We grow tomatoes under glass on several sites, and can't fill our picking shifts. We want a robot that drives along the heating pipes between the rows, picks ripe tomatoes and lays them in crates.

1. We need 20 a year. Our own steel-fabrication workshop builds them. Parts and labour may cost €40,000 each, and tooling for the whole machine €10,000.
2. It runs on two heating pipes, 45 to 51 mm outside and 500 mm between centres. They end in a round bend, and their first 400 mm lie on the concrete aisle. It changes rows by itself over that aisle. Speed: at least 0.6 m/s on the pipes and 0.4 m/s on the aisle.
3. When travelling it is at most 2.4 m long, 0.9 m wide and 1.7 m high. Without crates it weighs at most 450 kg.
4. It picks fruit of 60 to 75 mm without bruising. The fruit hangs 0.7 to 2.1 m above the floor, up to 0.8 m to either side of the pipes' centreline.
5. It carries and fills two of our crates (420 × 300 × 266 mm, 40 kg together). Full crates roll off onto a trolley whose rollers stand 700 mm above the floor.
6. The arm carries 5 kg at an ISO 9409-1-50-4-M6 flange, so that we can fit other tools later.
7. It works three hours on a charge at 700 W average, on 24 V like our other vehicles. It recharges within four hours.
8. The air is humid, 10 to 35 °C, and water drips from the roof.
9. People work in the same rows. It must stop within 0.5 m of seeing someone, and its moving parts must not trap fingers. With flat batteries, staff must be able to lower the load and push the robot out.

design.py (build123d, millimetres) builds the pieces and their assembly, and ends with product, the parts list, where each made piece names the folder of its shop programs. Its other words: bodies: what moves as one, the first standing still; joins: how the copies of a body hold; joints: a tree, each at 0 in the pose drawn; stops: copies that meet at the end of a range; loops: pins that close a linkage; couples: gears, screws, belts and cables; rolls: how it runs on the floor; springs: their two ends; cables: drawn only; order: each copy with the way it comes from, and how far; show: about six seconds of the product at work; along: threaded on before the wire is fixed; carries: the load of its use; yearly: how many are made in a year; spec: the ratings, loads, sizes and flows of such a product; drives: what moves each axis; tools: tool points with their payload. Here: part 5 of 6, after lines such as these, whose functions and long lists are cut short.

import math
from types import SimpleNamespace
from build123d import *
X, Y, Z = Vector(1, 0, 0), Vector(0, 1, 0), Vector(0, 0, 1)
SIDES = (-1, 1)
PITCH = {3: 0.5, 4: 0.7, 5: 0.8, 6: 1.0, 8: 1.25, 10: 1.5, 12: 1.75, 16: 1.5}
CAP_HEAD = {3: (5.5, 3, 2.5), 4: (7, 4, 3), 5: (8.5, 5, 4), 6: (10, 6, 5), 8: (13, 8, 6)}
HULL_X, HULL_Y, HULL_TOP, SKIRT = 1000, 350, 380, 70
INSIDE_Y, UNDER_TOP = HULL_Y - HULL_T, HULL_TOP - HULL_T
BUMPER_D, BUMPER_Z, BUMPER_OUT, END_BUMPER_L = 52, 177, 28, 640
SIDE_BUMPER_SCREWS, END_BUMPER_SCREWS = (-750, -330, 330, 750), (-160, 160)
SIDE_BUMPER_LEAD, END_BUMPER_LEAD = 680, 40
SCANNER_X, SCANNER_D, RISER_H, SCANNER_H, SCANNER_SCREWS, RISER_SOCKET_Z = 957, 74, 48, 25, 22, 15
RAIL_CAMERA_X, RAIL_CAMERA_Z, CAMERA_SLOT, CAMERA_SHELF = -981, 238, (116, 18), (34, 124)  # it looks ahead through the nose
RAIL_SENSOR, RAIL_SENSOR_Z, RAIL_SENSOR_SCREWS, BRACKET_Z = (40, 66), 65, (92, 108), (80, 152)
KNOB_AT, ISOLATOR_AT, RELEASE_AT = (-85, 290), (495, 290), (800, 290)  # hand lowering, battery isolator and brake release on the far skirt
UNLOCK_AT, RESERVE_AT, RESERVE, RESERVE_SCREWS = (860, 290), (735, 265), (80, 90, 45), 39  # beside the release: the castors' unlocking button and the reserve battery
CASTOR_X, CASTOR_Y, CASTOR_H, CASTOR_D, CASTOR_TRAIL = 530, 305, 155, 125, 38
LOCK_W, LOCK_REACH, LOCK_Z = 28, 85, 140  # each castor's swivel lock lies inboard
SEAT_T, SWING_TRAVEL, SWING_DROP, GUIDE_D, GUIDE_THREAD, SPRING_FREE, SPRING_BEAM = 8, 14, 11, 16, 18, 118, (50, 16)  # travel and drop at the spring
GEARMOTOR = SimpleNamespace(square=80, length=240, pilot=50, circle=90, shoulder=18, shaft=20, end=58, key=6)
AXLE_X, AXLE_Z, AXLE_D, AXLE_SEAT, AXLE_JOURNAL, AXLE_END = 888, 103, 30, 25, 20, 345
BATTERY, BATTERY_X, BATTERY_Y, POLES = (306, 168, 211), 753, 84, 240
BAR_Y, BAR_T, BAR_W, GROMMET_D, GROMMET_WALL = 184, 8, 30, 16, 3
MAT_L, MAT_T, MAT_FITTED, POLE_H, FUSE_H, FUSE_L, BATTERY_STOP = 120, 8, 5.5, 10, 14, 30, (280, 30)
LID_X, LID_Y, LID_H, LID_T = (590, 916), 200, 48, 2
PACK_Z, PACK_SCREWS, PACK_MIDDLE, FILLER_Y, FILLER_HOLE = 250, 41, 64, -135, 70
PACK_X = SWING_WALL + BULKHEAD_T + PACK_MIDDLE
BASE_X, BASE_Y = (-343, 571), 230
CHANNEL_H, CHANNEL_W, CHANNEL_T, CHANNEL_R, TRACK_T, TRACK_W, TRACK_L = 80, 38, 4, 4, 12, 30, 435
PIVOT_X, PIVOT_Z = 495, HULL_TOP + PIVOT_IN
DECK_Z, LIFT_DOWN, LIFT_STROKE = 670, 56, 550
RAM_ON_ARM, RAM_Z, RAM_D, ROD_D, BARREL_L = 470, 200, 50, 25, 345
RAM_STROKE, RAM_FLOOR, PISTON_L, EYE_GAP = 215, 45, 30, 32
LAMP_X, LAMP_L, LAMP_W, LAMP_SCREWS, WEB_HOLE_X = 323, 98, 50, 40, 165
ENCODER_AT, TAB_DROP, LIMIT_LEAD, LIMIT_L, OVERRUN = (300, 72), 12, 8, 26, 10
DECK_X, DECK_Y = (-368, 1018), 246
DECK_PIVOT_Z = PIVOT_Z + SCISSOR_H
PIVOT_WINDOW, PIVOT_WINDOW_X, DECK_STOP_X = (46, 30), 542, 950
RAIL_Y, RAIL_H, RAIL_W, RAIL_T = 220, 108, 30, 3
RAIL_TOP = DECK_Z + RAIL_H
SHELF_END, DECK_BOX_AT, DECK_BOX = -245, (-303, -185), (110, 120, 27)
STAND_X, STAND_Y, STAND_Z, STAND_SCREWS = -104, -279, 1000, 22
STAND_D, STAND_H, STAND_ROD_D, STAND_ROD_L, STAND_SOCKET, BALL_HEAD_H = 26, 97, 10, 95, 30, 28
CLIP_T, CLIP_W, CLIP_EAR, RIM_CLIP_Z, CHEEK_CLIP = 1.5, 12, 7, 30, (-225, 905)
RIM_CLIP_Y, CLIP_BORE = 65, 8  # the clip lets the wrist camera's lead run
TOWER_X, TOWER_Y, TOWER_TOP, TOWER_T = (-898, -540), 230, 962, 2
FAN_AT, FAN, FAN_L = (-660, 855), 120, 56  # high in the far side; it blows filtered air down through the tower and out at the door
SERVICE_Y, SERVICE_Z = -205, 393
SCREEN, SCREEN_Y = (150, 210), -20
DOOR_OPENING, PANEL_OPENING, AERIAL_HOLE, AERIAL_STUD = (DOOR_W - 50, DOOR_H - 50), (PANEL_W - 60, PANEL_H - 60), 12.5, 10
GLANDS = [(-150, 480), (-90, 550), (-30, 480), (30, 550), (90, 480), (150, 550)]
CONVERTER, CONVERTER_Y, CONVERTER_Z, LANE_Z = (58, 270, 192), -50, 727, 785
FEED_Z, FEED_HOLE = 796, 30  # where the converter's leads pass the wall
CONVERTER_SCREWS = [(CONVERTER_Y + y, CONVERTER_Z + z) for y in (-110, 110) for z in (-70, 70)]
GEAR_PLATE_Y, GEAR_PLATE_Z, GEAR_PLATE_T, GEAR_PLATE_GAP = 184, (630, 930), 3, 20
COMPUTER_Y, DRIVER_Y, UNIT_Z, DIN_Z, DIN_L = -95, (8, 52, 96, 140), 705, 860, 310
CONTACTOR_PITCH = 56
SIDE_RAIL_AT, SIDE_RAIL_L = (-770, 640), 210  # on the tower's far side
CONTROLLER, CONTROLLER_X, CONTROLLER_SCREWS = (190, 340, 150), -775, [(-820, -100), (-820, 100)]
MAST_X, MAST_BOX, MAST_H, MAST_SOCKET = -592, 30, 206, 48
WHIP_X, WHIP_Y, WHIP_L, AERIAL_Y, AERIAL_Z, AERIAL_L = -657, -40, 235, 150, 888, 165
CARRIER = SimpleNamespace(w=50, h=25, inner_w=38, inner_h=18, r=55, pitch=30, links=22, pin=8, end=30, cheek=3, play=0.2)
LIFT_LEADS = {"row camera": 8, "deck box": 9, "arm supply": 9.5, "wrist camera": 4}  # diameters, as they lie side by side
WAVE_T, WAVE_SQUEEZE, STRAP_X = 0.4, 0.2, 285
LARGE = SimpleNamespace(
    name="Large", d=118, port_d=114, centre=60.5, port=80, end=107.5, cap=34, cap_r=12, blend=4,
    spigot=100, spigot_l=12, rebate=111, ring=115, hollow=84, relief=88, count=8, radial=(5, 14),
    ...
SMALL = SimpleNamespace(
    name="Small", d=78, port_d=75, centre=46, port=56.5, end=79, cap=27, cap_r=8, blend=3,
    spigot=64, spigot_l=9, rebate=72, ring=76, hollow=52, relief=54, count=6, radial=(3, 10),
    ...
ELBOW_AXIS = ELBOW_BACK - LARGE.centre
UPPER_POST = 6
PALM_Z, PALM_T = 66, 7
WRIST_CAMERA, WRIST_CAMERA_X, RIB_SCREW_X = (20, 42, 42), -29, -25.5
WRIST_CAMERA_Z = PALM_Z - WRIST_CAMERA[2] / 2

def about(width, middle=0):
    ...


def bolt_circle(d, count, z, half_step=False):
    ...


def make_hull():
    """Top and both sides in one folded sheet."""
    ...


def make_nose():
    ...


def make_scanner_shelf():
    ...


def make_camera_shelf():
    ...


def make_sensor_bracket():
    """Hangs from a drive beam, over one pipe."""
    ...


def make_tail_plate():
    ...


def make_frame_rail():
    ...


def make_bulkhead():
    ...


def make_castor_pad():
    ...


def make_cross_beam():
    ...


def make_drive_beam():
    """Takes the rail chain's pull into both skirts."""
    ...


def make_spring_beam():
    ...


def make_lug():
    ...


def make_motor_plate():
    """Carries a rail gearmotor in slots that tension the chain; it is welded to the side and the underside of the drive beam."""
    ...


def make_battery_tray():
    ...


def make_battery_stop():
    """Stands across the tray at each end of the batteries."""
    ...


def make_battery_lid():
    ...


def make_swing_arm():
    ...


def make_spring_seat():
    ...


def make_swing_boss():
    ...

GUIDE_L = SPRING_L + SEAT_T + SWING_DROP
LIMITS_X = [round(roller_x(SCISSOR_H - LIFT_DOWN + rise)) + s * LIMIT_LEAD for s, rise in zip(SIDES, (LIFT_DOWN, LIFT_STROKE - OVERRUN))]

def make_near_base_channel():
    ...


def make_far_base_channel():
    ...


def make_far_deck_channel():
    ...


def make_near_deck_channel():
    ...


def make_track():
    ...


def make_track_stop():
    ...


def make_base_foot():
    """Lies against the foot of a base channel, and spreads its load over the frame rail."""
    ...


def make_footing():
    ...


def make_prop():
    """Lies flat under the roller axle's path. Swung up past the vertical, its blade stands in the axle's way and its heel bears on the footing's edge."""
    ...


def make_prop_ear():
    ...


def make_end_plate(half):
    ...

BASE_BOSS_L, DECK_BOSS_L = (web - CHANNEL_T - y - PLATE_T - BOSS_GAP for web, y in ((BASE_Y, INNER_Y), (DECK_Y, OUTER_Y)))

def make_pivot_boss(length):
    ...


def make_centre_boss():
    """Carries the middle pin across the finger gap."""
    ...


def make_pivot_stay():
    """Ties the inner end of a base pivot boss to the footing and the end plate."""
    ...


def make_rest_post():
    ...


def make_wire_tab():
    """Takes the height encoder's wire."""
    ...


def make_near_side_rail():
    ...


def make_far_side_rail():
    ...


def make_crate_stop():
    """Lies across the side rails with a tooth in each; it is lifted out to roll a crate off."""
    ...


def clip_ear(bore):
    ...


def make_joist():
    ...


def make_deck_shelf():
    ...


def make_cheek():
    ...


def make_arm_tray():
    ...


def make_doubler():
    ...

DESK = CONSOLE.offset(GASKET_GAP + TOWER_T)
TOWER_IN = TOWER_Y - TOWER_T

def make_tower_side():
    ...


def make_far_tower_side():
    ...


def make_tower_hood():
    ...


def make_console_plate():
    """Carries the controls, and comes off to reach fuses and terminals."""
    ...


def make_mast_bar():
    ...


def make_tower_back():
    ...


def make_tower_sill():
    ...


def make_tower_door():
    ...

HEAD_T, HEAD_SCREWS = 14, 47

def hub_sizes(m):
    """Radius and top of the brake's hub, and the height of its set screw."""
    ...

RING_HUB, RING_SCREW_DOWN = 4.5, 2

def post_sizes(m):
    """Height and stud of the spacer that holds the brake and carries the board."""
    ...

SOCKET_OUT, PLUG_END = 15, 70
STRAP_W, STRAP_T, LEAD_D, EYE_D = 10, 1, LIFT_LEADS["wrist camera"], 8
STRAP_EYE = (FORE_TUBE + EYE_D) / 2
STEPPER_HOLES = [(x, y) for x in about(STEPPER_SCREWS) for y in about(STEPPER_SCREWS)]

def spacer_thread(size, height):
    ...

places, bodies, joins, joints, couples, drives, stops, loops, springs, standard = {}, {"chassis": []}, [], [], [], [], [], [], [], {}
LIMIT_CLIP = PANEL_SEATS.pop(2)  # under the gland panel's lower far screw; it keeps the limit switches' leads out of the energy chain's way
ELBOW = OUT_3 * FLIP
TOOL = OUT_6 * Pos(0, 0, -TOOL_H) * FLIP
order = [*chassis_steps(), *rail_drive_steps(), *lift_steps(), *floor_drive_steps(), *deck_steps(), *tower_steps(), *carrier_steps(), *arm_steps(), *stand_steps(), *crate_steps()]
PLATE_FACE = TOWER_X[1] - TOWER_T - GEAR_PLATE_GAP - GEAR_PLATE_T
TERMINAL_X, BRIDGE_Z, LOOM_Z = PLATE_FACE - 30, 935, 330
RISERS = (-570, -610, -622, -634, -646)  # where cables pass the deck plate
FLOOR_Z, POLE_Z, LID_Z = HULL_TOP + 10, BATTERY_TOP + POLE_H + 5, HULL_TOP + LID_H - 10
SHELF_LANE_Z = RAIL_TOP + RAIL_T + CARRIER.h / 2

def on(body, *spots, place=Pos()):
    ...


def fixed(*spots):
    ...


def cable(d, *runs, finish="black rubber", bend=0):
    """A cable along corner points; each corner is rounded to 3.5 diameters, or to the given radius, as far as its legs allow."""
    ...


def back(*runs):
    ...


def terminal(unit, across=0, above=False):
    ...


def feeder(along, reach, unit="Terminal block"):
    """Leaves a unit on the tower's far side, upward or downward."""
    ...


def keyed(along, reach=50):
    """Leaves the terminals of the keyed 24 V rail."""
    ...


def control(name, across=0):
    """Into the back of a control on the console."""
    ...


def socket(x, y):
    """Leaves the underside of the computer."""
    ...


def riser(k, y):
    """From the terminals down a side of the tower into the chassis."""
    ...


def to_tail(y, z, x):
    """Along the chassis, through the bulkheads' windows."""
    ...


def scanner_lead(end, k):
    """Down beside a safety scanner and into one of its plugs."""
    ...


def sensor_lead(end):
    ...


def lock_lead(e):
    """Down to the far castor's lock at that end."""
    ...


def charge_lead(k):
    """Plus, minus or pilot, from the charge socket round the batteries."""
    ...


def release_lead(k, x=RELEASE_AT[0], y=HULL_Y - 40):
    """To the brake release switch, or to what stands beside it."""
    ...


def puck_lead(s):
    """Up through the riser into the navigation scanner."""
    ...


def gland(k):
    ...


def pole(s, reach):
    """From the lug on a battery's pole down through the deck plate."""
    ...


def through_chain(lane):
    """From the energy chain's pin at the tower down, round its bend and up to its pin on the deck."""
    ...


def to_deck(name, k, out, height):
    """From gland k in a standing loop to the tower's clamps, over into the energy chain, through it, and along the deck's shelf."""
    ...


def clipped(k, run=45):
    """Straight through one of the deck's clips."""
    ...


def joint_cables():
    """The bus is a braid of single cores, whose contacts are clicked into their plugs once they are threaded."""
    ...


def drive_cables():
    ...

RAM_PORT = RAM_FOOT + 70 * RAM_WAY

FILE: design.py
LINK_X, BOX_PORT = BATTERY_X + POLES / 2, (DECK_BOX_AT[0] - DECK_BOX[0] / 2 - 7, RAIL_TOP + RAIL_T + 13)
POLE_LUG = CAP_HEAD[8][0] / 2
MAST_PLUG, ROW_PLUG_Z = TOWER_TOP + MAST_H + HEAD_T + 13, STAND_Z + STAND_H - STAND_SOCKET + STAND_ROD_L + BALL_HEAD_H + 25

# Supply rails, all:
#   24 V power    two 12.8 V 125 Ah LiFePO4 batteries in series, each with its own BMS (150 A, 300 A peak); 125 A fuse on the pole, isolator in the minus, 100 A fuse,
#                 two contactors in series, fused terminal block; 16 mm2
#   24 V control  10 A fuse ahead of the contactors, key switch and control terminals, 5 A in all: two cores each to safety relay, PLC, computer, touch panel, fan,
#                 navigation scanner and arm controller; safety scanners, sensors, castor locks and lamp take theirs from relay and PLC
#   24 V release  from the same fuse, ahead of the key: the release switch opens the four travel brakes (2 A) through the drivers, and its second contact drops the contactors.
#                 The reserve battery, 25.6 V 1.5 Ah, lies between fuse and switch, and feeds it when the main batteries are flat;
#                 so can a charger or booster in the charge socket
#   24 V charge   30 A from the socket, 6 mm2: plus through a 40 A fuse ahead of the contactors, minus to the terminal block; its pilot contact bars all drives.
#                 The charger is one for LiFePO4, and ends at 28.4 V
#   48 V arm      converter, 31 A, behind an 80 A fuse on 2 x 16 mm2; through the arm controller with its 32 A fuse; each joint board makes its own 12 V, 5 V and 3.3 V
#   5 V           USB of the computer: mast, row, wrist and rail cameras
# Tower to deck: the arm's supply and the leads of deck box, row camera and wrist camera are high-flex PUR cables in the energy chain, clamped at both of its ends
# Drives and their cables:
#   nose rail, near wheel, far wheel and tail rail gearmotors   servo drivers 1 to 4 (25 A, 60 A peak), each behind a 30 A slow fuse on 2 x 6 mm2;
#                                                               one hybrid cable each for motor (3 x 4 mm2), brake and encoder
#   lift pump                   21 A behind a 30 A fuse on 2 x 6 mm2; a hose leads to the ram
#   lowering valve              shut without current; its coil is fed from a 5 A fuse behind the contactors, through a relay contact of the PLC
#   J1 to J3                    one drive board each for motor, 48 V brake and both encoders; 48 V on two 1.5 mm2 cores and two contacts a pole, with CAN, from board to board
#   J4 to J6                    the same, on 0.75 mm2 from the 10 A outlet of the J3 board
#   gripper stepper             its own driver, on the tool lead of the J6 board
#   arm brakes, in a stop       the arm controller's booster keeps the boards alive from the control rail; while the release button is held, the joint chosen on the panel is free
#   castor locks                one latching solenoid each, on two outputs of the PLC: locked straight from before the pipes until the robot has backed clear of them;
#                               while the release switch is on, the button beside it feeds their unlocking line past the PLC, through a diode
# Stop circuit: both stop buttons, the release switch and the charge pilot make the safety relay drop both contactors, and with them every drive and the lowering valve.
#   The four safety edges and both safety scanners stop the drives by their STO inputs, the arm controller's safety input and the pump's and valve's contact;
#   while the jog switch is held, the relay lets the vehicle back away from the one that tripped, at 0.1 m/s.
#   Each safety scanner's field lies 137 above the floor and reaches 0.5 m ahead; from 0.7 m/s on the pipes the two braked axles stop the vehicle in 0.2 m.
#   The lower limit switch goes to the relay: the deck comes down by itself to 56 above its posts, and lands only while the jog switch is held.
# Steering: the data of all three scanners and the rail camera go to the computer, which lines the vehicle up on the pipes; a rail sensor at each axle tells the PLC
#   that it is on them. Floor and rail drives both run at 0.3 m/s until both sensors agree.
# Other inputs of the PLC: tilt switch, upper limit switch, height encoder and the deck's crate sensor
cables = [
    # battery and supply
    cable(9, fixed(*[(LINK_X, s * (BATTERY_Y - POLE_LUG), POLE_Z) for s in SIDES])),
    cable(9, pole(-1, FUSE_L), fixed((-440, -BAR_Y, LOOM_Z), (-500, 140, LOOM_Z), (RISERS[0], 156, LOOM_Z)), back(terminal("Fuse holder"), riser(0, 156)[:3]), finish="red rubber"),
    cable(9, pole(1, POLE_LUG), fixed((ISOLATOR_AT[0] + 12, BAR_Y, LOOM_Z - 10), (ISOLATOR_AT[0] + 12, 240, ISOLATOR_AT[1]), (ISOLATOR_AT[0] + 12, HULL_Y - 60, ISOLATOR_AT[1]))),
    cable(9, fixed((ISOLATOR_AT[0] - 12, HULL_Y - 60, ISOLATOR_AT[1]), (ISOLATOR_AT[0] - 12, 240, ISOLATOR_AT[1]), (450, 174, LOOM_Z - 8), (RISERS[1], 172, LOOM_Z - 8), (RISERS[1], 172, 480)),
          back(feeder(50, -70))),
    cable(9, terminal("Fuse holder", above=True), back(terminal("Contactor", CONTACTOR_PITCH - 12, True)), finish="red rubber"),
    cable(9, terminal("Contactor", CONTACTOR_PITCH + 12), back(terminal("Contactor", -12)), finish="red rubber"),
    cable(9, terminal("Contactor", 12, True), fixed((-660, 60, BRIDGE_Z), (-700, 90, 850), (-760, 198, 765)), back(feeder(-4, 80)), finish="red rubber"),
    cable(6, charge_lead(-1), back(terminal("Fuse holder", -10), riser(0, -170)), finish="red rubber"),
    cable(6, charge_lead(0), fixed((-440, -200, LOOM_Z - 8), (-500, 164, LOOM_Z - 8), (RISERS[2], 164, LOOM_Z - 8), (RISERS[2], 172, 480)), back(feeder(40, -70))),
    cable(4, charge_lead(1), back(terminal("Safety relay", -18), riser(1, -170))),
    *[cable(9, feeder(-24 + 6 * s, 75), fixed((-735 + 6 * s, TOWER_IN - 40, FEED_Z + 4), (-735 + 6 * s, CONVERTER_Y + 5 * s, FEED_Z + 4), (TOWER_X[1], CONVERTER_Y + 5 * s, FEED_Z + 4)), finish=colour)
      for s, colour in zip(SIDES, ("black rubber", "red rubber"))],
    cable(10, fixed((TOWER_X[1], CONVERTER_Y, FEED_Z - 5), (-775, CONVERTER_Y, FEED_Z - 5), (-775, CONVERTER_Y, HULL_TOP + CONTROLLER[2]))),
    cable(10, feeder(30, -150), fixed((RISERS[4], 172, 440), (RISERS[4], 160, LOOM_Z + 8), (PACK_X, 160, LOOM_Z + 8), (PACK_X, 160, PACK_Z + 56))),
    cable(5, fixed((PACK_X + 60, 30, KNOB_AT[1]), (KNOB_AT[0], 30, KNOB_AT[1]), (KNOB_AT[0], HULL_Y - 40, KNOB_AT[1]))),  # the lowering knob's Bowden cable
    cable(12, fixed((PACK_X + 74, 0, PACK_Z), (-40, 0, PACK_Z), (60, 110, 305), (RAM_PORT.X, 110, RAM_PORT.Z)), on("ram barrel", RAM_PORT + (RAM_D / 2 + 13) * Y)),
    *drive_cables(),
    # control supply
    cable(5, terminal("Fuse holder", 10), fixed((-690, 165, LANE_Z - 5)), control("Key switch", 5), finish="red rubber"),
    cable(5, keyed(-14, 40), fixed((-715, 155, 770)), control("Key switch", -5), finish="red rubber"),
    cable(5, feeder(60, -25), back(keyed(-12, -25))),
    cable(4, keyed(-8), fixed((-700, -10, 770)), back(terminal("Safety relay", 20))),
    cable(4, keyed(-2), fixed((-690, -30, 776)), back(terminal("PLC", 45))),
    cable(5, keyed(4, 60), fixed((-770, SCREEN_Y + 50, 760), *[DESK.from_local_coords((-30, SCREEN_Y + 50, z)) for z in (-55, -30)])),
    cable(4, keyed(12, FAN_AT[1] - FAN / 2 - SIDE_RAIL_AT[1] - 45)),
    cable(6, keyed(-4, -35), fixed((-695, -25, 560)), back(socket(-695, -25))),
    cable(5, keyed(2, -30), fixed((-700, 120, 565), (-700, 120, HULL_TOP + CONTROLLER[2]))),
    cable(4, keyed(12, -30), riser(3, 172)[2:], to_tail(192, LOOM_Z - 10, SCANNER_X), puck_lead(-1)),
    # brake release and backing away
    cable(4, terminal("Fuse holder", 15), riser(1, 156), release_lead(-1, RESERVE_AT[0], INSIDE_Y - RESERVE[2]), finish="red rubber"),
    cable(4, fixed(*[(x, y, RELEASE_AT[1]) for x, y in ((RESERVE_AT[0] + 25, INSIDE_Y - RESERVE[2]), (RESERVE_AT[0] + 25, 270), (RELEASE_AT[0] - 5, 270), (RELEASE_AT[0] - 5, HULL_Y - 40))]), finish="red rubber"),
    cable(4, fixed(*[(x, y, RELEASE_AT[1] - 7) for x, y in ((RELEASE_AT[0] + 4, HULL_Y - 40), (RELEASE_AT[0] + 4, 280), (UNLOCK_AT[0] - 4, 280), (UNLOCK_AT[0] - 4, HULL_Y - 40))])),
    cable(4, terminal("PLC", 15), riser(2, 172), release_lead(2, UNLOCK_AT[0] - 10)),  # to the castor locks' unlocking line
    cable(4, terminal("Safety relay", -12), riser(2, 172), release_lead(0)),
    cable(4, fixed((PLATE_FACE - 82, DRIVER_Y[3], UNIT_Z - 70), (PLATE_FACE - 82, DRIVER_Y[3], 580)), riser(4, 156)[2:], release_lead(1)),
    *[cable(4, fixed(*[(PLATE_FACE - 47, y, UNIT_Z - down) for y, down in ((a + 3, 70), (a + 3, 90), (b - 3, 90), (b - 3, 70))])) for a, b in zip(DRIVER_Y, DRIVER_Y[1:])],
    *[cable(4, terminal("Safety relay", 10), fixed((PLATE_FACE - 75, y, LANE_Z), (PLATE_FACE - 75, y, UNIT_Z + 60)), finish="yellow rubber") for y in DRIVER_Y],  # STO
    cable(4, terminal("Safety relay", -20), fixed((-700, 140, LANE_Z - 20)), control("Jog switch")),
    cable(4, fixed((-790, 145, HULL_TOP + CONTROLLER[2]), (-790, 145, 700)), control("Release button")),
    # stop circuit
    *[cable(4, terminal("Safety relay", 15 - 10 * k, True), back(terminal("Contactor", CONTACTOR_PITCH * k - 20, True))) for k in range(2)],
    cable(4, terminal("Safety relay", -5, True), back(terminal("PLC", 30, True))),
    cable(4, feeder(0, 80, "Tilt switch"), fixed((-700, 110, 800), (-680, 60, 925)), back(terminal("PLC", 0, True))),
    cable(5, terminal("Safety relay", -15, True), back(terminal("PLC", -25, True))),  # the deck button's two channels, which come down the deck box's lead
    cable(5, on("deck", (DECK_STOP_X, DECK_Y - 40, DECK_PIVOT_Z), (DECK_STOP_X, 180, DECK_PIVOT_Z), (DECK_STOP_X - 60, 192, DECK_Z - 5), (DECK_X[0] + 12, 192, DECK_Z - 5),
                (DECK_X[0] + 12, DECK_BOX_AT[1] + 25, DECK_Z - 5), (BOX_PORT[0] - 28, DECK_BOX_AT[1] + 25, DECK_Z + 30), (BOX_PORT[0] - 28, DECK_BOX_AT[1] + 25, BOX_PORT[1]),
                (BOX_PORT[0], DECK_BOX_AT[1] + 25, BOX_PORT[1]))),
    cable(5, terminal("Safety relay", 15), fixed((-680, 150, LANE_Z + 10)), control("Stop button")),
    cable(5, terminal("Safety relay", 5), fixed((-790, -15, LANE_Z), (-790, -15, HULL_TOP + CONTROLLER[2]))),
    cable(5, terminal("Safety relay", -15), riser(3, -170), fixed((-SIDE_BUMPER_LEAD, -300, 290), (-SIDE_BUMPER_LEAD, -300, BUMPER_Z), (-SIDE_BUMPER_LEAD, -HULL_Y, BUMPER_Z))),
    cable(5, terminal("Safety relay", -8), riser(2, -170), fixed((-330, -192, LOOM_Z - 10), (945, -192, LOOM_Z - 10), (945, -END_BUMPER_LEAD, 240), (945, -END_BUMPER_LEAD, BUMPER_Z), (HULL_X, -END_BUMPER_LEAD, BUMPER_Z))),
    cable(5, terminal("Safety relay", 0), riser(3, 156), fixed((-330, 200, LOOM_Z), (SIDE_BUMPER_LEAD, 200, LOOM_Z), (SIDE_BUMPER_LEAD, 300, 260), (SIDE_BUMPER_LEAD, 300, BUMPER_Z), (SIDE_BUMPER_LEAD, HULL_Y, BUMPER_Z))),
    cable(5, terminal("Safety relay", 8), riser(4, 156), fixed((-830, END_BUMPER_LEAD, LOOM_Z + 15), (-890, END_BUMPER_LEAD, 270), (-890, END_BUMPER_LEAD, BUMPER_Z), (-HULL_X, END_BUMPER_LEAD, BUMPER_Z))),
    cable(5, terminal("Safety relay", 18), riser(3, 172), to_tail(184, LOOM_Z - 16, 910), scanner_lead("tail", 0)),
    cable(4, fixed((SCANNER_X + SCANNER_D / 2 - 14, 0, HULL_TOP + RISER_SOCKET_Z), (SCANNER_X + 6, 0, HULL_TOP + RISER_SOCKET_Z), (SCANNER_X + 6, 0, HULL_TOP + RISER_H))),
    cable(5, terminal("Safety relay", 12), riser(4, -170), scanner_lead("nose", 0)),
    # PLC: rail sensors, castor locks, lift valve, sensors, lamp and the drivers' bus
    cable(4, terminal("PLC", -32), riser(3, -170), sensor_lead("nose")),
    cable(4, terminal("PLC", 25), riser(4, 172), to_tail(196, LOOM_Z - 16, 660), sensor_lead("tail")),
    cable(4, terminal("PLC", 5), riser(0, 172), lock_lead(-1)),
    cable(4, terminal("PLC", 0), riser(1, 172), to_tail(168, LOOM_Z - 14, CASTOR_X - 40), lock_lead(1)),
    *[cable(4, fixed(*[(e * CASTOR_X - 6, s * (CASTOR_Y - LOCK_REACH), LOCK_Z) for s in SIDES])) for e in SIDES],
    cable(4, feeder(-46, 50), fixed((-790, 110, 720), (-690, -30, 772)), back(terminal("PLC", 35)), finish="red rubber"),
    cable(4, terminal("PLC", 40), riser(2, 156), fixed((-330, 92, LOOM_Z + 5), (PACK_X, 92, LOOM_Z + 5), (PACK_X, 60, 362), (PACK_X, 20, 362), (PACK_X, 20, PACK_Z + 82))),
    cable(4, terminal("PLC", 30), riser(1, 156), fixed((-330, 140, LOOM_Z), (ENCODER_AT[0], 140, LOOM_Z), (*ENCODER_AT, LOOM_Z), (*ENCODER_AT, HULL_TOP))),
    cable(1, fixed((*ENCODER_AT, HULL_TOP + 62)), on("deck", (*ENCODER_AT, DECK_Z - TAB_DROP - 8)), finish="stainless steel"),  # the encoder's draw wire, hooked in its tab
    cable(4, terminal("PLC", -40), riser(1, -170), fixed((-330, -166, LOOM_Z), (LAMP_X, -166, LOOM_Z), (LAMP_X, -33, LOOM_Z), (LAMP_X, -33, FLOOR_Z + 5), (LAMP_X, -190, FLOOR_Z + 5),
                                                       (LAMP_X, -205, PIVOT_Z - 4), (LAMP_X, -BASE_Y, PIVOT_Z - 4))),
    *[cable(4, terminal(("Safety relay", "PLC")[k], 10), fixed((TERMINAL_X, 163, LANE_Z), (TERMINAL_X, 163, 620)), gland(5),
            on("chassis", *[(run, clip_ear(CLIP_BORE), CLIP_BORE / 2 + CLIP_T) for run in (75, -45)], place=LIMIT_CLIP), fixed((-380, 290, FLOOR_Z), (x - 30, 290, FLOOR_Z), (x, 290, PIVOT_Z), (x, BASE_Y + LIMIT_L, PIVOT_Z))) for k, x in enumerate(LIMITS_X)],
    cable(LIFT_LEADS["deck box"], terminal("PLC", -25), fixed((TERMINAL_X, -200, LANE_Z), (TERMINAL_X, -200, 600), (TERMINAL_X, GLANDS[0][0], 540)), to_deck("deck box", 0, -415, 470),
          on("deck", (-415, -125, BOX_PORT[1]), (-425, DECK_BOX_AT[1] - 25, BOX_PORT[1]), (BOX_PORT[0], DECK_BOX_AT[1] - 25, BOX_PORT[1])), bend=CARRIER.r),
    *[cable(4, terminal("PLC", 45), fixed((PLATE_FACE - 55, y, LANE_Z), (PLATE_FACE - 55, y, UNIT_Z + 60))) for y in DRIVER_Y],
    # computer: scanners, PLC, arm controller, touch panel, service socket, aerials and cameras
    cable(5, socket(-646, -150), riser(4, -170)[2:], scanner_lead("nose", 1)),
    cable(5, socket(-660, -22), fixed((-660, 150, 570)), riser(4, 156)[2:], to_tail(178, LOOM_Z - 14, 890), scanner_lead("tail", 1)),
    cable(4, socket(-672, -22), fixed((-672, 150, 570)), riser(4, 172)[2:], to_tail(186, LOOM_Z - 4, SCANNER_X), puck_lead(1)),
    cable(4, socket(-658, -130), riser(4, -170)[2:], fixed((-830, 0, LOOM_Z), (-900, 0, RAIL_CAMERA_Z + 13), (RAIL_CAMERA_X + 15, 0, RAIL_CAMERA_Z + 13))),
    cable(5, socket(-700, -160)[:1], fixed((-700, -160, 580), (-760, -195, 560), (-840, SERVICE_Y, 440), (-850, SERVICE_Y, SERVICE_Z + 4), (TOWER_X[0] + 14, SERVICE_Y, SERVICE_Z))),
    cable(6, terminal("PLC", -10), fixed((-755, -110, LANE_Z), (-755, -110, 730), (PLATE_FACE - 170, -110, 730))),
    cable(5, fixed((-715, -60, UNIT_Z - 60), (-715, -60, HULL_TOP + CONTROLLER[2]))),
    cable(6, fixed(*[DESK.from_local_coords((-30, SCREEN_Y - 50, z)) for z in (-30, -55)], (-785, SCREEN_Y - 50, 700), (PLATE_FACE - 170, SCREEN_Y - 50, 700))),
    cable(3, fixed((WHIP_X, WHIP_Y, TOWER_TOP - AERIAL_STUD), (WHIP_X, WHIP_Y, 900), (WHIP_X, COMPUTER_Y + 8, 820), (WHIP_X, COMPUTER_Y + 8, UNIT_Z + 60))),
    cable(3, fixed((TOWER_X[1] - AERIAL_STUD, AERIAL_Y, AERIAL_Z), (-558, AERIAL_Y, AERIAL_Z), (-558, AERIAL_Y, 945), (-680, AERIAL_Y, 945), (-680, COMPUTER_Y + 24, 820), (-680, COMPUTER_Y + 24, UNIT_Z + 60))),
    *[cable(5, socket(-640 - 15 * k, -40), fixed((-640, GLANDS[4][0], 540)), gland(4), fixed((-425 - 20 * k, -20, 590), (-460 + 8 * k, 10 * k, 760), (-470 + 12 * k, 10 * k, 1110), (-500, 8 * k, MAST_PLUG),
                                                                                     (MAST_X + 62, 8 * k, MAST_PLUG)), bend=90) for k in range(2)],
    cable(LIFT_LEADS["row camera"], socket(-620, GLANDS[1][0])[:1], fixed((-620, *GLANDS[1])), to_deck("row camera", 1, -456, 575),
          on("deck", (-415, -105, SHELF_LANE_Z), (-420, -150, 705), (-412, -235, 730), (-380, -272, 835)), back(clipped(1, 35)), on("deck", (-130, -310, 915), (-55, -305, 965), (-55, -275, 1030), (STAND_X, -254, 1065), (STAND_X, -250, 1150), (STAND_X, -228, ROW_PLUG_Z),
             (STAND_X, STAND_Y + 22, ROW_PLUG_Z)), bend=70),
    cable(LEAD_D, socket(-670, -30), fixed((-650, *GLANDS[3])), to_deck("wrist camera", 3, -476, 555),
          on("deck", (-255, -95, 785), (-255, 205, 785), (-292, 205, 785), (-292, 90, 785)),  # the bight that the arm draws on lies on the shelf
          on("deck", (-335, 70, 870)), clipped(0, 55), on("deck", (-229, 65, 1000), (-196, 65, 1078)),
          on("forearm", *[(STRAP_X + x, y, ELBOW_AXIS + STRAP_EYE + z) for x, y, z in ((-50, 45, 15), (-25, 0, 0), (22, 0, 0), (30, -55, -8))], place=ELBOW),
          on("wrist", (240, 15, 1400), (295, 25, 1385), (312, 20, 1320)), on("tool", (-125, 0, -15), (-80, 0, 30), (WRIST_CAMERA_X - WRIST_CAMERA[0], 0, 30), place=TOOL), finish="#d9d8c8 rubber", bend=70),
    *joint_cables(),
    *[cable(CARRIER.h, through_chain(lane), finish="black plastic", bend=CARRIER.r) for lane in about(CARRIER.w - CARRIER.h)],
]


# ---------------------------------------------------------------- Pieces

STEEL, SHEET, LIGHT_SHEET, ALLOY, CASTING, NYLON = "mild steel S235", "steel DC01", "aluminium 5052-H32", "aluminium 6061-T6", "aluminium A356", "PA12"
ORANGE, ARM_ORANGE, BLACK, BLACK_PLASTIC, WHITE, ZINC = "#d8401a paint", "#f4842c paint", "#17181b paint", "#17181b plastic", "#f0f0ec plastic", "zinc steel"


def made(folder, material, finish, **more):
    return {"folder": folder, "material": material, "finish": finish, **more}


def bought(name, material, finish, grams, *threads, **more):
    return {"bought": name, "material": material, "finish": finish, "grams": grams, **({"threads": sum(threads, [])} if threads else {}), **more}


def thread(size, starts, way, depth, male=False, pitch=None):
    return [{"male": male, "d": size, "pitch": pitch or PITCH[size], "from": Vector(start), "to": Vector(start) + depth * way} for start in starts]


def spacer(size, height, stud):
    return bought(f"hexagon spacer M{size} x {height:g}, male and female", "stainless steel 303", "stainless steel", round(0.016 * size ** 2 * height, 1),
                  thread(size, [(0, 0, height)], -Z, spacer_thread(size, height)), thread(size, [(0, 0, 0)], -Z, stud, True))


def hub_thread(m):
    hub, _, screw = hub_sizes(m)
    return thread(m.hub_screw, [(-hub, 0, screw)], X, hub - m.bearing[0] / 2 + 0.5)


def ring_thread(m):
    return thread(3, [(-m.tube / 2 - RING_HUB, 0, m.top - RING_SCREW_DOWN)], X, RING_HUB)


O = [(0, 0, 0)]
AERIAL_THREAD = thread(12, O, -Z, AERIAL_STUD, True, 1)
WHEEL_MOTOR = "servo gearmotor 24 V 400 W, planetary gearbox 50:1, with brake and encoder"
RAIL_GEARMOTOR = "servo gearmotor 24 V 370 W, planetary gearbox 30:1, with brake and encoder"
CASTOR = "swivel castor 125 mm, polyurethane, 200 kg, self-aligning when lifted, with a swivel lock on a latching solenoid 24 V"
RAM = f"hydraulic cylinder 40/25 x {RAM_STROKE}, single acting, with stop tube and hose-burst valve"
CONVEYOR_ROLLER = "conveyor roller 50 x 440, ball bearings, axle tapped M6"
ENERGY_CHAIN = f"energy chain {CARRIER.inner_h} x {CARRIER.inner_w}, R{CARRIER.r}, {CARRIER.links} snap-open links of {CARRIER.pitch}, without camber, with two locking end brackets"
DECK_SENSORS = "junction box IP65 with crate sensor 24 V"
LINEAR_STEPPER = "NEMA 17 stepper 1 A with 48 V CAN driver, lead screw Tr8x2 and nut"
ROUND_UNIT, OVAL_UNIT = "round flange ball bearing unit, bore 20, sealed", "oval flange ball bearing unit, bore 20, sealed"
MOTORS = {"Large": "frameless motor 85 x 24, 48 V 400 W, 1.5 N m", "Small": "frameless motor 50 x 17, 48 V 100 W, 0.3 N m"}
GEARS = {"Large": "strain wave reducer size 25, 101:1, hat type with crossed roller bearing", "Small": "strain wave reducer size 14, 101:1, hat type with crossed roller bearing"}
BRAKES = {"Large": "spring-applied brake 48 V 8 W, 2.5 N m", "Small": "spring-applied brake 48 V 4 W, 0.4 N m"}
REAR_BEARINGS = {"Large": "flanged ball bearing F6805-ZZ, 25 x 37 x 7", "Small": "flanged ball bearing F6803-ZZ, 17 x 26 x 5"}
ENCODER_RING = "multi-pole nonius encoder ring {}, 32 and 31 pole pairs"
FLANGE_THREADS = thread(6, bolt_circle(GEARMOTOR.circle, 4, 0, True), -Z, 14)
SHAFT_THREAD = thread(8, [(0, 0, GEARMOTOR.end - 0.5)], -Z, 17.5)
PANEL_THREAD = thread(22, O, -Z, 14, True, 1.5)

pieces = {
    "Hull": made("hull", STEEL, ORANGE),
    "Nose": made("nose", STEEL, ORANGE),
    "Tail plate": made("tail_plate", STEEL, ORANGE),
    "Frame rail": made("frame_rail", STEEL, ORANGE),
    "Bulkhead": made("bulkhead", STEEL, ORANGE),
    "Castor pad": made("castor_pad", STEEL, ORANGE),
    "Cross beam": made("cross_beam", STEEL, ORANGE),
    "Spring beam": made("spring_beam", STEEL, ORANGE),
    "Lug": made("lug", STEEL, ORANGE),
    "Motor plate": made("motor_plate", STEEL, ORANGE),
    "Drive beam": made("drive_beam", STEEL, ORANGE),
    "Scanner shelf": made("scanner_shelf", STEEL, ORANGE),
    "Camera shelf": made("camera_shelf", STEEL, ORANGE),
    "Sensor bracket": made("sensor_bracket", STEEL, ORANGE),
    "Battery stop": made("battery_stop", STEEL, ORANGE),
    "Prop ear": made("prop_ear", STEEL, ORANGE),
    "Service prop": made("service_prop", STEEL, BLACK),
    "Battery tray": made("battery_tray", STEEL, ORANGE),
    "Near base channel": made("near_base_channel", STEEL, ORANGE),
    "Far base channel": made("far_base_channel", STEEL, ORANGE),
    "Near deck channel": made("near_deck_channel", STEEL, ORANGE),
    "Far deck channel": made("far_deck_channel", STEEL, ORANGE),
    "Track": made("track", STEEL, ORANGE),
    "Footing": made("footing", STEEL, ORANGE),
    "Base foot": made("base_foot", STEEL, ORANGE),
    "Pivot boss": made("pivot_boss", STEEL, ORANGE),
    "Base pivot boss": made("base_pivot_boss", STEEL, ORANGE),
    "Pivot stay": made("pivot_stay", STEEL, ORANGE),
    "Track stop": made("track_stop", STEEL, ORANGE),
    "Centre boss": made("centre_boss", STEEL, BLACK),
    "Rest post": made("rest_post", STEEL, ORANGE),
    "Near side rail": made("near_side_rail", STEEL, ORANGE),
    "Far side rail": made("far_side_rail", STEEL, ORANGE),
    "Joist": made("joist", STEEL, ORANGE),
    "Deck shelf": made("deck_shelf", STEEL, ORANGE),
    "Cheek": made("cheek", STEEL, ORANGE),
    "Arm tray": made("arm_tray", STEEL, ORANGE),
    "Doubler": made("doubler", STEEL, ORANGE),
    "Tower sill": made("tower_sill", STEEL, ORANGE),
    "Mast bar": made("mast_bar", STEEL, ORANGE),
    "Wire tab": made("wire_tab", STEEL, ORANGE),
    "Crate stop": made("crate_stop", STEEL, ORANGE),
    "Base end plate": made("base_end_plate", STEEL, ORANGE),
    "Deck end plate": made("deck_end_plate", STEEL, ORANGE),
    "Battery lid": made("battery_lid", LIGHT_SHEET, ORANGE),
    "Tower side": made("tower_side", SHEET, ORANGE),
    "Far tower side": made("far_tower_side", SHEET, ORANGE),
    "Tower hood": made("tower_hood", SHEET, ORANGE),
    "Tower back": made("tower_back", SHEET, ORANGE),
    "Tower door": made("tower_door", LIGHT_SHEET, ORANGE),
    "Console plate": made("console_plate", SHEET, ORANGE),
    "Swing arm": made("swing_arm", STEEL, BLACK),
    "Swing boss": made("swing_boss", STEEL, BLACK),
    "Spring seat": made("spring_seat", STEEL, BLACK),
    "Inner arm": made("inner_arm", STEEL, BLACK),
    "Outer arm": made("outer_arm", STEEL, BLACK),
    "Lift beam": made("lift_beam", STEEL, BLACK),
    "Gland panel": made("gland_panel", LIGHT_SHEET, BLACK),
    "Tail hook": made("tail_hook", STEEL, BLACK),
    "Pivot keeper": made("pivot_keeper", STEEL, BLACK),
    "End washer": made("end_washer", STEEL, BLACK),
    "Inner cross tube": made("inner_cross_tube", STEEL, BLACK),
    "Outer cross tube": made("outer_cross_tube", STEEL, BLACK),
    "Upper roller axle": made("upper_roller_axle", "structural steel S355", BLACK),
    "Lower roller axle": made("lower_roller_axle", "structural steel S355", BLACK),
    "Chain pad": made("chain_pad", STEEL, BLACK),
    "Cable clamp": made("cable_clamp", NYLON, BLACK_PLASTIC),
    "Battery bar": made("battery_bar", STEEL, ZINC),
    "Battery mat": made("battery_mat", "foam", "black rubber"),  # closed-cell EPDM
    "Console gasket": made("console_gasket", "foam", "black rubber"),  # closed-cell EPDM
    "Door gasket": made("door_gasket", "foam", "black rubber"),  # closed-cell EPDM
    "Panel gasket": made("panel_gasket", "foam", "black rubber"),  # closed-cell EPDM
    "Gear plate": made("gear_plate", LIGHT_SHEET, "aluminium"),
    "Clevis pin": bought("clevis pin with head and groove, 16 x 84", "steel C45", ZINC, 140),
    "Eye pin": bought("clevis pin with head and groove, 16 x 54", "steel C45", ZINC, 95),
    "Prop pin": bought("clevis pin with head and groove, 10 x 29", "steel C45", ZINC, 22),
    "Knuckle pin": bought("clevis pin with head and groove, 3 x 30", "stainless steel 303", "stainless steel", 1.8),
    "Crank pin": bought("clevis pin with head and groove, 3 x 20", "stainless steel 303", "stainless steel", 1.2),
    "Push pin": bought("clevis pin with head and groove, 3 x 18", "stainless steel 303", "stainless steel", 1.1),
    "Rail axle": made("rail_axle", "steel C45", ZINC),
    "Centre pin": made("centre_pin", "steel C45", "blackened steel"),
    "Base shaft": made("base_shaft", "steel C45", ZINC),
    "Deck shaft": made("deck_shaft", "steel C45", ZINC),
    "Swing bush": made("swing_bush", "phosphor bronze", "bronze"),
    "Arm bush": made("arm_bush", "phosphor bronze", "bronze"),
    "Rail roller": made("rail_roller", "PA6", "#24201e plastic"),
    "Lift roller": made("lift_roller", "acetal (POM)", BLACK_PLASTIC),
    "Wheel hub": made("wheel_hub", ALLOY, "#5a2418 paint"),
    "Wheel spring": made("wheel_spring", "spring steel", "blackened steel"),
    "Bump sleeve": made("bump_sleeve", "rubber EPDM", "black rubber"),
    "Chain guard": made("chain_guard", NYLON, BLACK_PLASTIC),
    "Scanner riser": made("scanner_riser", ALLOY, ORANGE),
    "Mast": made("mast", "aluminium 6063-T6", BLACK),
    "Mast head": made("mast_head", NYLON, BLACK_PLASTIC),
    "Stand clamp": made("stand_clamp", NYLON, WHITE),
    "Stand post": made("stand_post", ALLOY, "#85868c paint"),
    "Stand rod": made("stand_rod", ALLOY, "aluminium"),
    "Foot": made("foot", ALLOY, BLACK),
    "Elbow": made("elbow", CASTING, ARM_ORANGE),
    "Tool head": made("tool_head", ALLOY, BLACK),
    "Band": made("band", NYLON, BLACK_PLASTIC),
    "Upper tube": made("upper_tube", ALLOY, ARM_ORANGE),
    "Fore tube": made("fore_tube", ALLOY, ARM_ORANGE),
    "Upper tube end": made("upper_tube_end", ALLOY, "aluminium"),
    "Fore tube end": made("fore_tube_end", ALLOY, ARM_ORANGE),

    "Gripper bracket": made("gripper_bracket", NYLON, WHITE),
    "Palm": made("palm", NYLON, WHITE),
    "Pusher": made("pusher", NYLON, WHITE),
    "Finger link": made("finger_link", NYLON, WHITE),
    "Finger holder": made("finger_holder", NYLON, WHITE),
    "Finger": made("finger", "TPU", "#26222c plastic"),
    "Large housing": made("large_housing", CASTING, ARM_ORANGE),
    "Large output flange": made("large_output_flange", "aluminium 7075-T6", "aluminium"),
    "Large front flange": made("large_front_flange", ALLOY, "aluminium"),
    "Large rotor shaft": made("large_rotor_shaft", "alloy steel 42CrMo4", "steel"),
    "Large cable tube": made("large_cable_tube", "stainless steel 304", "stainless steel"),
    "Large cap": made("large_cap", NYLON, BLACK_PLASTIC),
    "Large cap gasket": made("large_cap_gasket", "foam", "black rubber"),  # closed-cell EPDM
    "Large seam ring": made("large_seam_ring", "rubber EPDM", "black rubber"),
    "Large drive board": made("large_drive_board", "FR4", "green plastic"),
    "Large stator": bought(MOTORS["Large"], "electrical steel M270-35A", "copper", 470),
    "Large rotor": bought(MOTORS["Large"], STEEL, "steel", 170),
    "Large gear case": bought(GEARS["Large"], "bearing steel 100Cr6", "steel", 720),
    "Large gear output": bought(GEARS["Large"], "bearing steel 100Cr6", "steel", 500,
        thread(LARGE.out_screw[0], bolt_circle(LARGE.out_circle, LARGE.count, LARGE.out_z), Z, 2 * LARGE.out_screw[0] + 1)),
    "Large wave generator": bought(GEARS["Large"], "bearing steel 100Cr6", "steel", 190),
    "Large bearing outer": {"bought": "BEARING 6805"},
    "Large bearing inner": {"bought": "BEARING 6805"},
    "Large rear bearing outer": bought(REAR_BEARINGS["Large"], "bearing steel 100Cr6", "steel", 16),
    "Large rear bearing inner": bought(REAR_BEARINGS["Large"], "bearing steel 100Cr6", "steel", 8),
    "Large wave spring": bought("wave spring washer for a 37 mm bearing", "spring steel", "blackened steel", 0.5, flexible=True),
    "Large cable bush": bought("nylon cable bush for a 15 mm hole", "PA6", "white plastic", 0.5),
    "Large shaft seal": bought("lip seal 25 x 33 x 4", "rubber NBR", "black rubber", 3),
    "Large inner seal": bought("lip seal 22 x 28 x 4", "rubber NBR", "black rubber", 2),
    "Large tube bush": bought("flanged polymer plain bearing 17 x 19", "acetal (POM)", "light grey plastic", 0.2),
    "Large output seal": bought("lip seal 98 x 112 x 7", "rubber NBR", "black rubber", 28),
    "Large brake": bought(BRAKES["Large"], STEEL, "blackened steel", 300),
    "Large brake disc": bought(BRAKES["Large"], STEEL, "steel", 65, hub_thread(LARGE)),
    "Large motor encoder": bought(ENCODER_RING.format("35"), STEEL, "dark grey plastic", 7),
    "Large joint encoder": bought(ENCODER_RING.format("35 on a hub, bore 17"), ALLOY, "dark grey plastic", 8, ring_thread(LARGE)),
    "Large board spacer": spacer(3, *post_sizes(LARGE)),
    "Small housing": made("small_housing", CASTING, ARM_ORANGE),
    "Small output flange": made("small_output_flange", "aluminium 7075-T6", "aluminium"),
    "Small front flange": made("small_front_flange", ALLOY, "aluminium"),
    "Small rotor shaft": made("small_rotor_shaft", "alloy steel 42CrMo4", "steel"),
    "Small cable tube": made("small_cable_tube", "stainless steel 304", "stainless steel"),
    "Small cap": made("small_cap", NYLON, BLACK_PLASTIC),
    "Small cap gasket": made("small_cap_gasket", "foam", "black rubber"),  # closed-cell EPDM
    "Small seam ring": made("small_seam_ring", "rubber EPDM", "black rubber"),
    "Small drive board": made("small_drive_board", "FR4", "green plastic"),
    "Small stator": bought(MOTORS["Small"], "electrical steel M270-35A", "copper", 115),
    "Small rotor": bought(MOTORS["Small"], STEEL, "steel", 32),
    "Small gear case": bought(GEARS["Small"], "bearing steel 100Cr6", "steel", 205),
    "Small gear output": bought(GEARS["Small"], "bearing steel 100Cr6", "steel", 145,
        thread(SMALL.out_screw[0], bolt_circle(SMALL.out_circle, SMALL.count, SMALL.out_z), Z, 2 * SMALL.out_screw[0] + 1)),
    "Small wave generator": bought(GEARS["Small"], "bearing steel 100Cr6", "steel", 42),
    "Small bearing outer": {"bought": "BEARING 6803"},
    "Small bearing inner": {"bought": "BEARING 6803"},
    "Small rear bearing outer": bought(REAR_BEARINGS["Small"], "bearing steel 100Cr6", "steel", 6),
    "Small rear bearing inner": bought(REAR_BEARINGS["Small"], "bearing steel 100Cr6", "steel", 3),
    "Small wave spring": bought("wave spring washer for a 26 mm bearing", "spring steel", "blackened steel", 0.3, flexible=True),
    "Small cable bush": bought("nylon cable bush for a 9 mm hole", "PA6", "white plastic", 0.3),
    "Small shaft seal": bought("lip seal 17 x 23 x 3", "rubber NBR", "black rubber", 1),
    "Small inner seal": bought("lip seal 15 x 21 x 3", "rubber NBR", "black rubber", 1),
    "Small tube bush": bought("flanged polymer plain bearing 11 x 13", "acetal (POM)", "light grey plastic", 0.1),
    "Small output seal": bought("lip seal 62 x 72 x 5", "rubber NBR", "black rubber", 9),
    "Small brake": bought(BRAKES["Small"], STEEL, "blackened steel", 85),
    "Small brake disc": bought(BRAKES["Small"], STEEL, "steel", 30, hub_thread(SMALL)),
    "Small motor encoder": bought(ENCODER_RING.format("29"), STEEL, "dark grey plastic", 6),
    "Small joint encoder": bought(ENCODER_RING.format("29 on a hub, bore 11"), ALLOY, "dark grey plastic", 5, ring_thread(SMALL)),
    "Small board spacer": spacer(3, *post_sizes(SMALL)),
    "Cap spacer": spacer(3, UPPER_POST, 6),
    "Lid spacer": spacer(6, LID_H - LID_T - BAR_T, 16),
    "Plate spacer": spacer(6, GEAR_PLATE_GAP, 8),
    "Side bumper": bought("safety edge 52 x 2000 on aluminium carrier", "rubber EPDM", "#1b1c24 rubber", 2600, thread(6, [(0, y, 0) for y in SIDE_BUMPER_SCREWS], X, 12)),
    "End bumper": bought("safety edge 52 x 640 on aluminium carrier", "rubber EPDM", "#1b1c24 rubber", 850, thread(6, [(0, y, 0) for y in END_BUMPER_SCREWS], X, 12)),
    "Battery": bought("LiFePO4 battery 12.8 V 125 Ah, group 27 case, for use in series, with BMS: cell protection, balancing and thermistor, 150 A, 300 A peak", "ABS", "#2848a0 plastic", 13000,
        thread(8, [(x, 0, BATTERY[2] + POLE_H) for x in about(POLES)], -Z, 14)),  # cells and BMS in an ABS case
    "Pole fuse": bought("battery terminal fuse 58 V 125 A", "PA6-GF30 V0", "red plastic", 45),
    "Reserve battery": bought("LiFePO4 reserve battery 25.6 V 1.5 Ah, 3 A, IP65, with BMS, charging circuit for a 24 V supply and blocking diode", "ABS", BLACK_PLASTIC, 500,
        thread(4, [(0, s * RESERVE_SCREWS, 0) for s in SIDES], Z, 12)),
    "Window trim": bought("rubber edge strip for 3 mm sheet, 440 long", "rubber EPDM", "black rubber", 16),
    "Filler plug": bought("rubber blanking grommet 70 for 3 mm sheet", "rubber EPDM", "black rubber", 14),
    "Service socket": bought("M12 Ethernet panel socket with cap", "PA6-GF30", BLACK_PLASTIC, 20, thread(12, O, -Z, 14, True, 1)),
    "Cable clip 8": bought("nylon P-clip 8", "PA6", BLACK_PLASTIC, 2),
    "Energy chain fixed end": bought(ENERGY_CHAIN, "PA6-GF30", BLACK_PLASTIC, 12),
    "Energy chain moving end": bought(ENERGY_CHAIN, "PA6-GF30", BLACK_PLASTIC, 12),
    "Cable strap": bought("hook-and-loop cable strap 10 x 300", "PA6", BLACK_PLASTIC, 3, flexible=True),
    "Power pack": bought("hydraulic power pack 24 V 500 W, 1.5 l/min, with start solenoid, relief and check valves, and a normally shut lowering valve 24 V with flow control and hand release", ALLOY, "dark grey paint", 8500,
        thread(8, [(0, s * PACK_SCREWS, 0) for s in SIDES], X, 16)),
    "Laser scanner": bought("navigation laser scanner 24 V 3 W, 360 degrees, Ethernet", "PC", BLACK_PLASTIC, 180, thread(4, [(0, s * SCANNER_SCREWS, 0) for s in SIDES], Z, 12)),
    "Safety scanner": bought("safety laser scanner 24 V 6 W, with switched protective fields, two safe outputs and Ethernet", "PC", BLACK_PLASTIC, 500, thread(4, [(0, s * SCANNER_SCREWS, 0) for s in SIDES], Z, 12)),
    "Rail sensor": bought("inductive proximity switch 40 x 40, 24 V, range 40 mm", "PBT-GF30", BLACK_PLASTIC, 140, thread(5, [(0, 0, z) for z in RAIL_SENSOR_SCREWS], -X, 10)),
    "Charge socket": bought("charging socket 24 V 30 A, two poles and pilot contact, with flap", "PA6-GF30 V0", "#c84a28 plastic", 90),
    "Key switch": bought("key switch 24 V 10 A, 22 mm", "PA6-GF30 V0", BLACK_PLASTIC, 70, PANEL_THREAD),
    "Release switch": bought("brake release key switch 24 V 6 A, one make and one break contact, 22 mm", "PA6-GF30 V0", BLACK_PLASTIC, 70, PANEL_THREAD),
    "Jog switch": bought("hold-to-run selector switch 24 V, springs back to the middle, two channels, 22 mm", "PA6-GF30 V0", BLACK_PLASTIC, 60, PANEL_THREAD),
    "Release button": bought("shrouded push button 24 V, two channels, 22 mm", "PA6-GF30 V0", "blue plastic", 40, PANEL_THREAD),
    "Stop button": bought("emergency stop button 24 V 6 A, two channels, 22 mm", "PA6-GF30 V0", "red plastic", 60, PANEL_THREAD),
    "Lowering knob": bought("pull knob with Bowden cable, 22 mm", "PA6-GF30", "red plastic", 70, PANEL_THREAD),
    "Battery isolator": bought("battery isolator 48 V 200 A, lockable, 22 mm", "PA6-GF30 V0", "red plastic", 220, thread(22, O, Z, 14, True, 1.5)),
    "Filter vent": bought("louvred filter vent 150 x 150, IP54, snap-in", "ABS V0", "light grey plastic", 110),
    "Filter fan": bought("filter fan 150 x 150, 24 V 5 W, 65 m3/h, IP54, snap-in, with finger guard", "ABS V0", "light grey plastic", 420),
    "Arm socket": bought("angled panel socket M23, 48 V 32 A with CAN, keyed, swivelling", "zinc", "chrome", 75, thread(20, O, -Z, 12, True, 1.5), thread(23, [(27, 0, SOCKET_OUT)], -X, 12, True, 1)),
    "Arm plug": bought("cable plug M23, 48 V 32 A with CAN, keyed", "zinc", "chrome", 90, thread(23, [(16, 0, SOCKET_OUT)], X, 11, pitch=1)),
    "Panel nut": bought("panel nut M22 x 1.5", "PA6-GF30", BLACK_PLASTIC, 3, thread(22, O, Z, 6, pitch=1.5)),
    "Castor plate": bought(CASTOR, STEEL, ZINC, 680),
    "Castor fork": bought(CASTOR, STEEL, ZINC, 480),
    "Castor wheel": bought(CASTOR, "PA6", "#b9c4c6 plastic", 260),
    "Castor tread": bought(CASTOR, "TPU", "#4d4030 plastic", 150),
    "Spring guide": bought("shoulder screw 16 x 110, M12", "alloy steel 42CrMo4", "blackened steel", 220, thread(12, [(0, 0, -GUIDE_L)], -Z, GUIDE_THREAD, True)),
    "Wheel gearmotor": bought(WHEEL_MOTOR, ALLOY, BLACK, 5200, FLANGE_THREADS),
    "Wheel gearmotor shaft": bought(WHEEL_MOTOR, "alloy steel 42CrMo4", "steel", 300, SHAFT_THREAD),
    "Rail gearmotor": bought(RAIL_GEARMOTOR, ALLOY, BLACK, 5000, FLANGE_THREADS),
    "Rail gearmotor shaft": bought(RAIL_GEARMOTOR, "alloy steel 42CrMo4", "steel", 300, SHAFT_THREAD),
    "Tyre": bought("polyurethane tyre 200 x 50, bore 150, for bonding", "TPU", "#c9a23c plastic", 1100),
    "Roller tread": bought("polyurethane tyre 135 x 71, bore 115, for bonding", "TPU", "#24201e plastic", 330),
    "Key 8x7x36": bought("parallel key DIN 6885 A 8x7x36", "steel C45", "steel", 15),
    "Key 8x7x90": bought("parallel key DIN 6885 A 8x7x90", "steel C45", "steel", 39),
    "Round bearing unit": bought(ROUND_UNIT, "cast iron", "#b8351a paint", 680),
    "Round bearing ring": bought(ROUND_UNIT, "bearing steel 100Cr6", "steel", 55),
    "Oval bearing unit": bought(OVAL_UNIT, "cast iron", "#33201c paint", 480),
    "Oval bearing ring": bought(OVAL_UNIT, "bearing steel 100Cr6", "steel", 55),
    "Motor sprocket": bought("sprocket 08B, 15 teeth, bore 20 with keyway", "steel C45", "blackened steel", 520),
    "Axle sprocket": bought("sprocket 08B, 15 teeth, bore 30 with keyway", "steel C45", "blackened steel", 400,
        thread(6, [(AXLE_D / 2 + 3.3, 0, 28)], X, 6)),
    "Chain": bought("roller chain 08B, 38 links", "steel C45", "blackened steel", 340),
    "Post pad": bought("tube plug 30 x 30", "rubber EPDM", "black rubber", 12),
    "Ram barrel": bought(RAM, STEEL, BLACK, 2700),
    "Ram rod": bought(RAM, "steel C45", "chrome", 1800),
    "Marker lamp": bought("LED marker lamp 24 V 1 W", "PC", "#d83018 plastic", 45),
    "Limit switch": bought("inductive proximity switch M8 x 1, 24 V, range 4 mm", "stainless steel 303", "stainless steel", 9,
        thread(8, [(0, 0, LIMIT_L)], -Z, LIMIT_L + CHANNEL_T, True, 1)),
    "Height encoder": bought("draw-wire encoder 24 V, 1000 mm", ALLOY, BLACK, 280, thread(4, [(0, s * 18, 0) for s in SIDES], Z, 10)),
    "Conveyor axle": bought(CONVEYOR_ROLLER, STEEL, ZINC, 370, *[thread(6, [(0, 0, s * RAIL_Y)], -s * Z, 14) for s in SIDES]),
    "Conveyor roller": bought(CONVEYOR_ROLLER, STEEL, ZINC, 690),
    "Deck box": bought(DECK_SENSORS, "ABS", BLACK_PLASTIC, 260, thread(5, [(s * 30, 0, 0) for s in SIDES], Z, 10)),
    "Deck box lid": bought(DECK_SENSORS, "ABS", "#c4442a plastic", 80),
    "Ball head": bought("miniature ball head M6", ALLOY, BLACK, 35, thread(6, O, -Z, 9, True), thread(6, [(0, 0, BALL_HEAD_H)], Z, 6, True)),
    "Row camera": bought("colour camera USB 5 V 2 W", ALLOY, BLACK, 120, thread(6, O, Z, 8)),
    "Mast camera": bought("stereo depth camera USB 5 V 3 W", ALLOY, "#2a2b30 paint", 115, thread(4, [(s * HEAD_SCREWS, 0, 0) for s in SIDES], Z, 7)),
    "Rail camera": bought("stereo depth camera USB 5 V 3 W", ALLOY, "#2a2b30 paint", 115, thread(4, [(s * HEAD_SCREWS, 0, 0) for s in SIDES], Z, 7)),
    "Wrist camera": bought("close-range depth camera USB 5 V 2 W", ALLOY, "#e4e6e6 paint", 60, thread(3, [(WRIST_CAMERA_X, y, WRIST_CAMERA_Z) for y in about(26)], -X, 7)),
    "Crate": bought("slotted harvest crate 420 x 300 x 266", "PP", "#f1e6e8 plastic", 950, prop=True),
    "Liner": bought("polythene crate liner", "LDPE", "#f6e4e4 plastic", 20, prop=True, flexible=True),
    "Grommet": bought("rubber grommet 16 x 10 for 3 mm sheet", "rubber EPDM", "black rubber", 2),
    "Wide grommet": bought("rubber grommet 30 x 24 for 3 mm sheet", "rubber EPDM", "black rubber", 3),
    "Tomatoes": bought("crate load of tomatoes", "PP", "#ee6a44 plastic", 14000, prop=True),
    "DIN rail": bought("DIN rail 35 x 7.5", "galvanised steel DX51D", ZINC, 105),
    "Short DIN rail": bought("DIN rail 35 x 7.5, plain steel, for welding", SHEET, ORANGE, 72),
    "PLC": bought("PLC 24 V 6 W with CAN and Ethernet", "PA6-GF30 V0", "light grey plastic", 380),
    "Safety relay": bought("configurable two-channel safety relay 24 V 3 W, with inputs for stop buttons, 8k2 safety edges, scanners and a hold-to-run switch, and outputs for contactors and STO", "PA6-GF30 V0", "yellow plastic", 220),
    "Contactor": bought("DC contactor 24 V 150 A with mirror contact", "PA6-GF30 V0", "dark grey plastic", 420),
    "Fuse holder": bought("fuse holder with 100 A main, 40 A charge and 10 A control fuses", "PA6-GF30 V0", "white plastic", 160),
    "Tilt switch": bought("tilt switch 24 V, trips at 2 degrees", "PA6-GF30 V0", "dark grey plastic", 110),
    "Terminal block": bought("fused distribution block, two poles, 150 A, with one 80 A, five 30 A and one 5 A fuses", "PA6-GF30 V0", "light grey plastic", 480),
    "Control terminals": bought("distribution terminals 24 V 20 A, two poles, eight ways", "PA6-GF30 V0", "light grey plastic", 120),
    "Computer": bought("fanless vision computer 24 V 60 W with IMU, six Ethernet ports and USB", ALLOY, "dark grey paint", 2400),
    "Servo driver": bought("servo driver 24 V 25 A, 60 A peak, with STO, CAN, brake output and a 24 V brake release input", ALLOY, BLACK, 450),
    "Arm controller": bought("arm controller 48 V 32 A with fused outlet, brake chopper, CAN, safety inputs and a 24 V booster for brake release", ALLOY, "light grey paint", 4500,
        thread(6, [(x - CONTROLLER_X, y, 0) for x, y in CONTROLLER_SCREWS], Z, 12)),
    "Converter": bought("DC converter 24 V to 48 V 1500 W, finned, IP67", ALLOY, "#9a9c9e paint", 3400,
        thread(5, [(0, y - CONVERTER_Y, z - CONVERTER_Z) for y, z in CONVERTER_SCREWS], X, 10)),
    "Touch screen": bought("touch panel 7 inch, 24 V 8 W", "PC-ABS", "#1c2436 plastic", 600),
    "Whip aerial": bought("whip aerial on an M12 stud, with sealing ring, IP67", "stainless steel 304", BLACK, 60, AERIAL_THREAD),
    "Radio aerial": bought("radio aerial on an M12 stud, with sealing ring, IP67", "ASA", BLACK, 110, AERIAL_THREAD),
    "Gripper stepper": bought(LINEAR_STEPPER, STEEL, BLACK, 270, thread(3, [(x, y, PALM_Z) for x, y in STEPPER_HOLES], -Z, 5.5)),
    "Lead screw": bought(LINEAR_STEPPER, "stainless steel 304", "stainless steel", 20),
    "Lead nut": bought(LINEAR_STEPPER, "brass C360", "brass", 5),
}


def copies(name, piece):
    return [place * piece for place in places[name]]


if __name__ == "__main__":
    assembly = Compound(children=[
        *copies("Hull", make_hull()),  # Hull
        *copies("Nose", make_nose()),  # Nose
        *copies("Tail plate", make_tail_plate()),  # Tail plate
        *copies("Frame rail", make_frame_rail()),  # Frame rail
        *copies("Bulkhead", make_bulkhead()),  # Bulkhead
        *copies("Castor pad", make_castor_pad()),  # Castor pad
        *copies("Cross beam", make_cross_beam()),  # Cross beam
        *copies("Spring beam", make_spring_beam()),  # Spring beam
        *copies("Lug", make_lug()),  # Lug
        *copies("Motor plate", make_motor_plate()),  # Motor plate
        *copies("Drive beam", make_drive_beam()),  # Drive beam
        *copies("Scanner shelf", make_scanner_shelf()),  # Scanner shelf
        *copies("Camera shelf", make_camera_shelf()),  # Camera shelf
        *copies("Sensor bracket", make_sensor_bracket()),  # Sensor bracket
        *copies("Battery stop", make_battery_stop()),  # Battery stop
        *copies("Prop ear", make_prop_ear()),  # Prop ear
        *copies("Service prop", make_prop()),  # Service prop
        *copies("Battery tray", make_battery_tray()),  # Battery tray
        *copies("Near base channel", make_near_base_channel()),  # Near base channel
        *copies("Far base channel", make_far_base_channel()),  # Far base channel
        *copies("Near deck channel", make_near_deck_channel()),  # Near deck channel
        *copies("Far deck channel", make_far_deck_channel()),  # Far deck channel
        *copies("Track", make_track()),  # Track
        *copies("Footing", make_footing()),  # Footing
        *copies("Base foot", make_base_foot()),  # Base foot
        *copies("Pivot boss", make_pivot_boss(DECK_BOSS_L)),  # Pivot boss
        *copies("Base pivot boss", make_pivot_boss(BASE_BOSS_L)),  # Base pivot boss
        *copies("Pivot stay", make_pivot_stay()),  # Pivot stay
        *copies("Track stop", make_track_stop()),  # Track stop
        *copies("Centre boss", make_centre_boss()),  # Centre boss
        *copies("Rest post", make_rest_post()),  # Rest post
        *copies("Near side rail", make_near_side_rail()),  # Near side rail
        *copies("Far side rail", make_far_side_rail()),  # Far side rail
        *copies("Joist", make_joist()),  # Joist
        *copies("Deck shelf", make_deck_shelf()),  # Deck shelf
        *copies("Cheek", make_cheek()),  # Cheek
        *copies("Arm tray", make_arm_tray()),  # Arm tray
        *copies("Doubler", make_doubler()),  # Doubler
        *copies("Tower sill", make_tower_sill()),  # Tower sill
        *copies("Mast bar", make_mast_bar()),  # Mast bar
        *copies("Wire tab", make_wire_tab()),  # Wire tab
        *copies("Crate stop", make_crate_stop()),  # Crate stop
        *copies("Base end plate", make_end_plate(BASE_Y)),  # Base end plate
        *copies("Deck end plate", make_end_plate(DECK_Y)),  # Deck end plate
        *copies("Battery lid", make_battery_lid()),  # Battery lid
        *copies("Tower side", make_tower_side()),  # Tower side
        *copies("Far tower side", make_far_tower_side()),  # Far tower side
        *copies("Tower hood", make_tower_hood()),  # Tower hood
        *copies("Tower back", make_tower_back()),  # Tower back
        *copies("Tower door", make_tower_door()),  # Tower door
        *copies("Console plate", make_console_plate()),  # Console plate
        *copies("Swing arm", make_swing_arm()),  # Swing arm
        *copies("Swing boss", make_swing_boss()),  # Swing boss
        *copies("Spring seat", make_spring_seat()),  # Spring seat
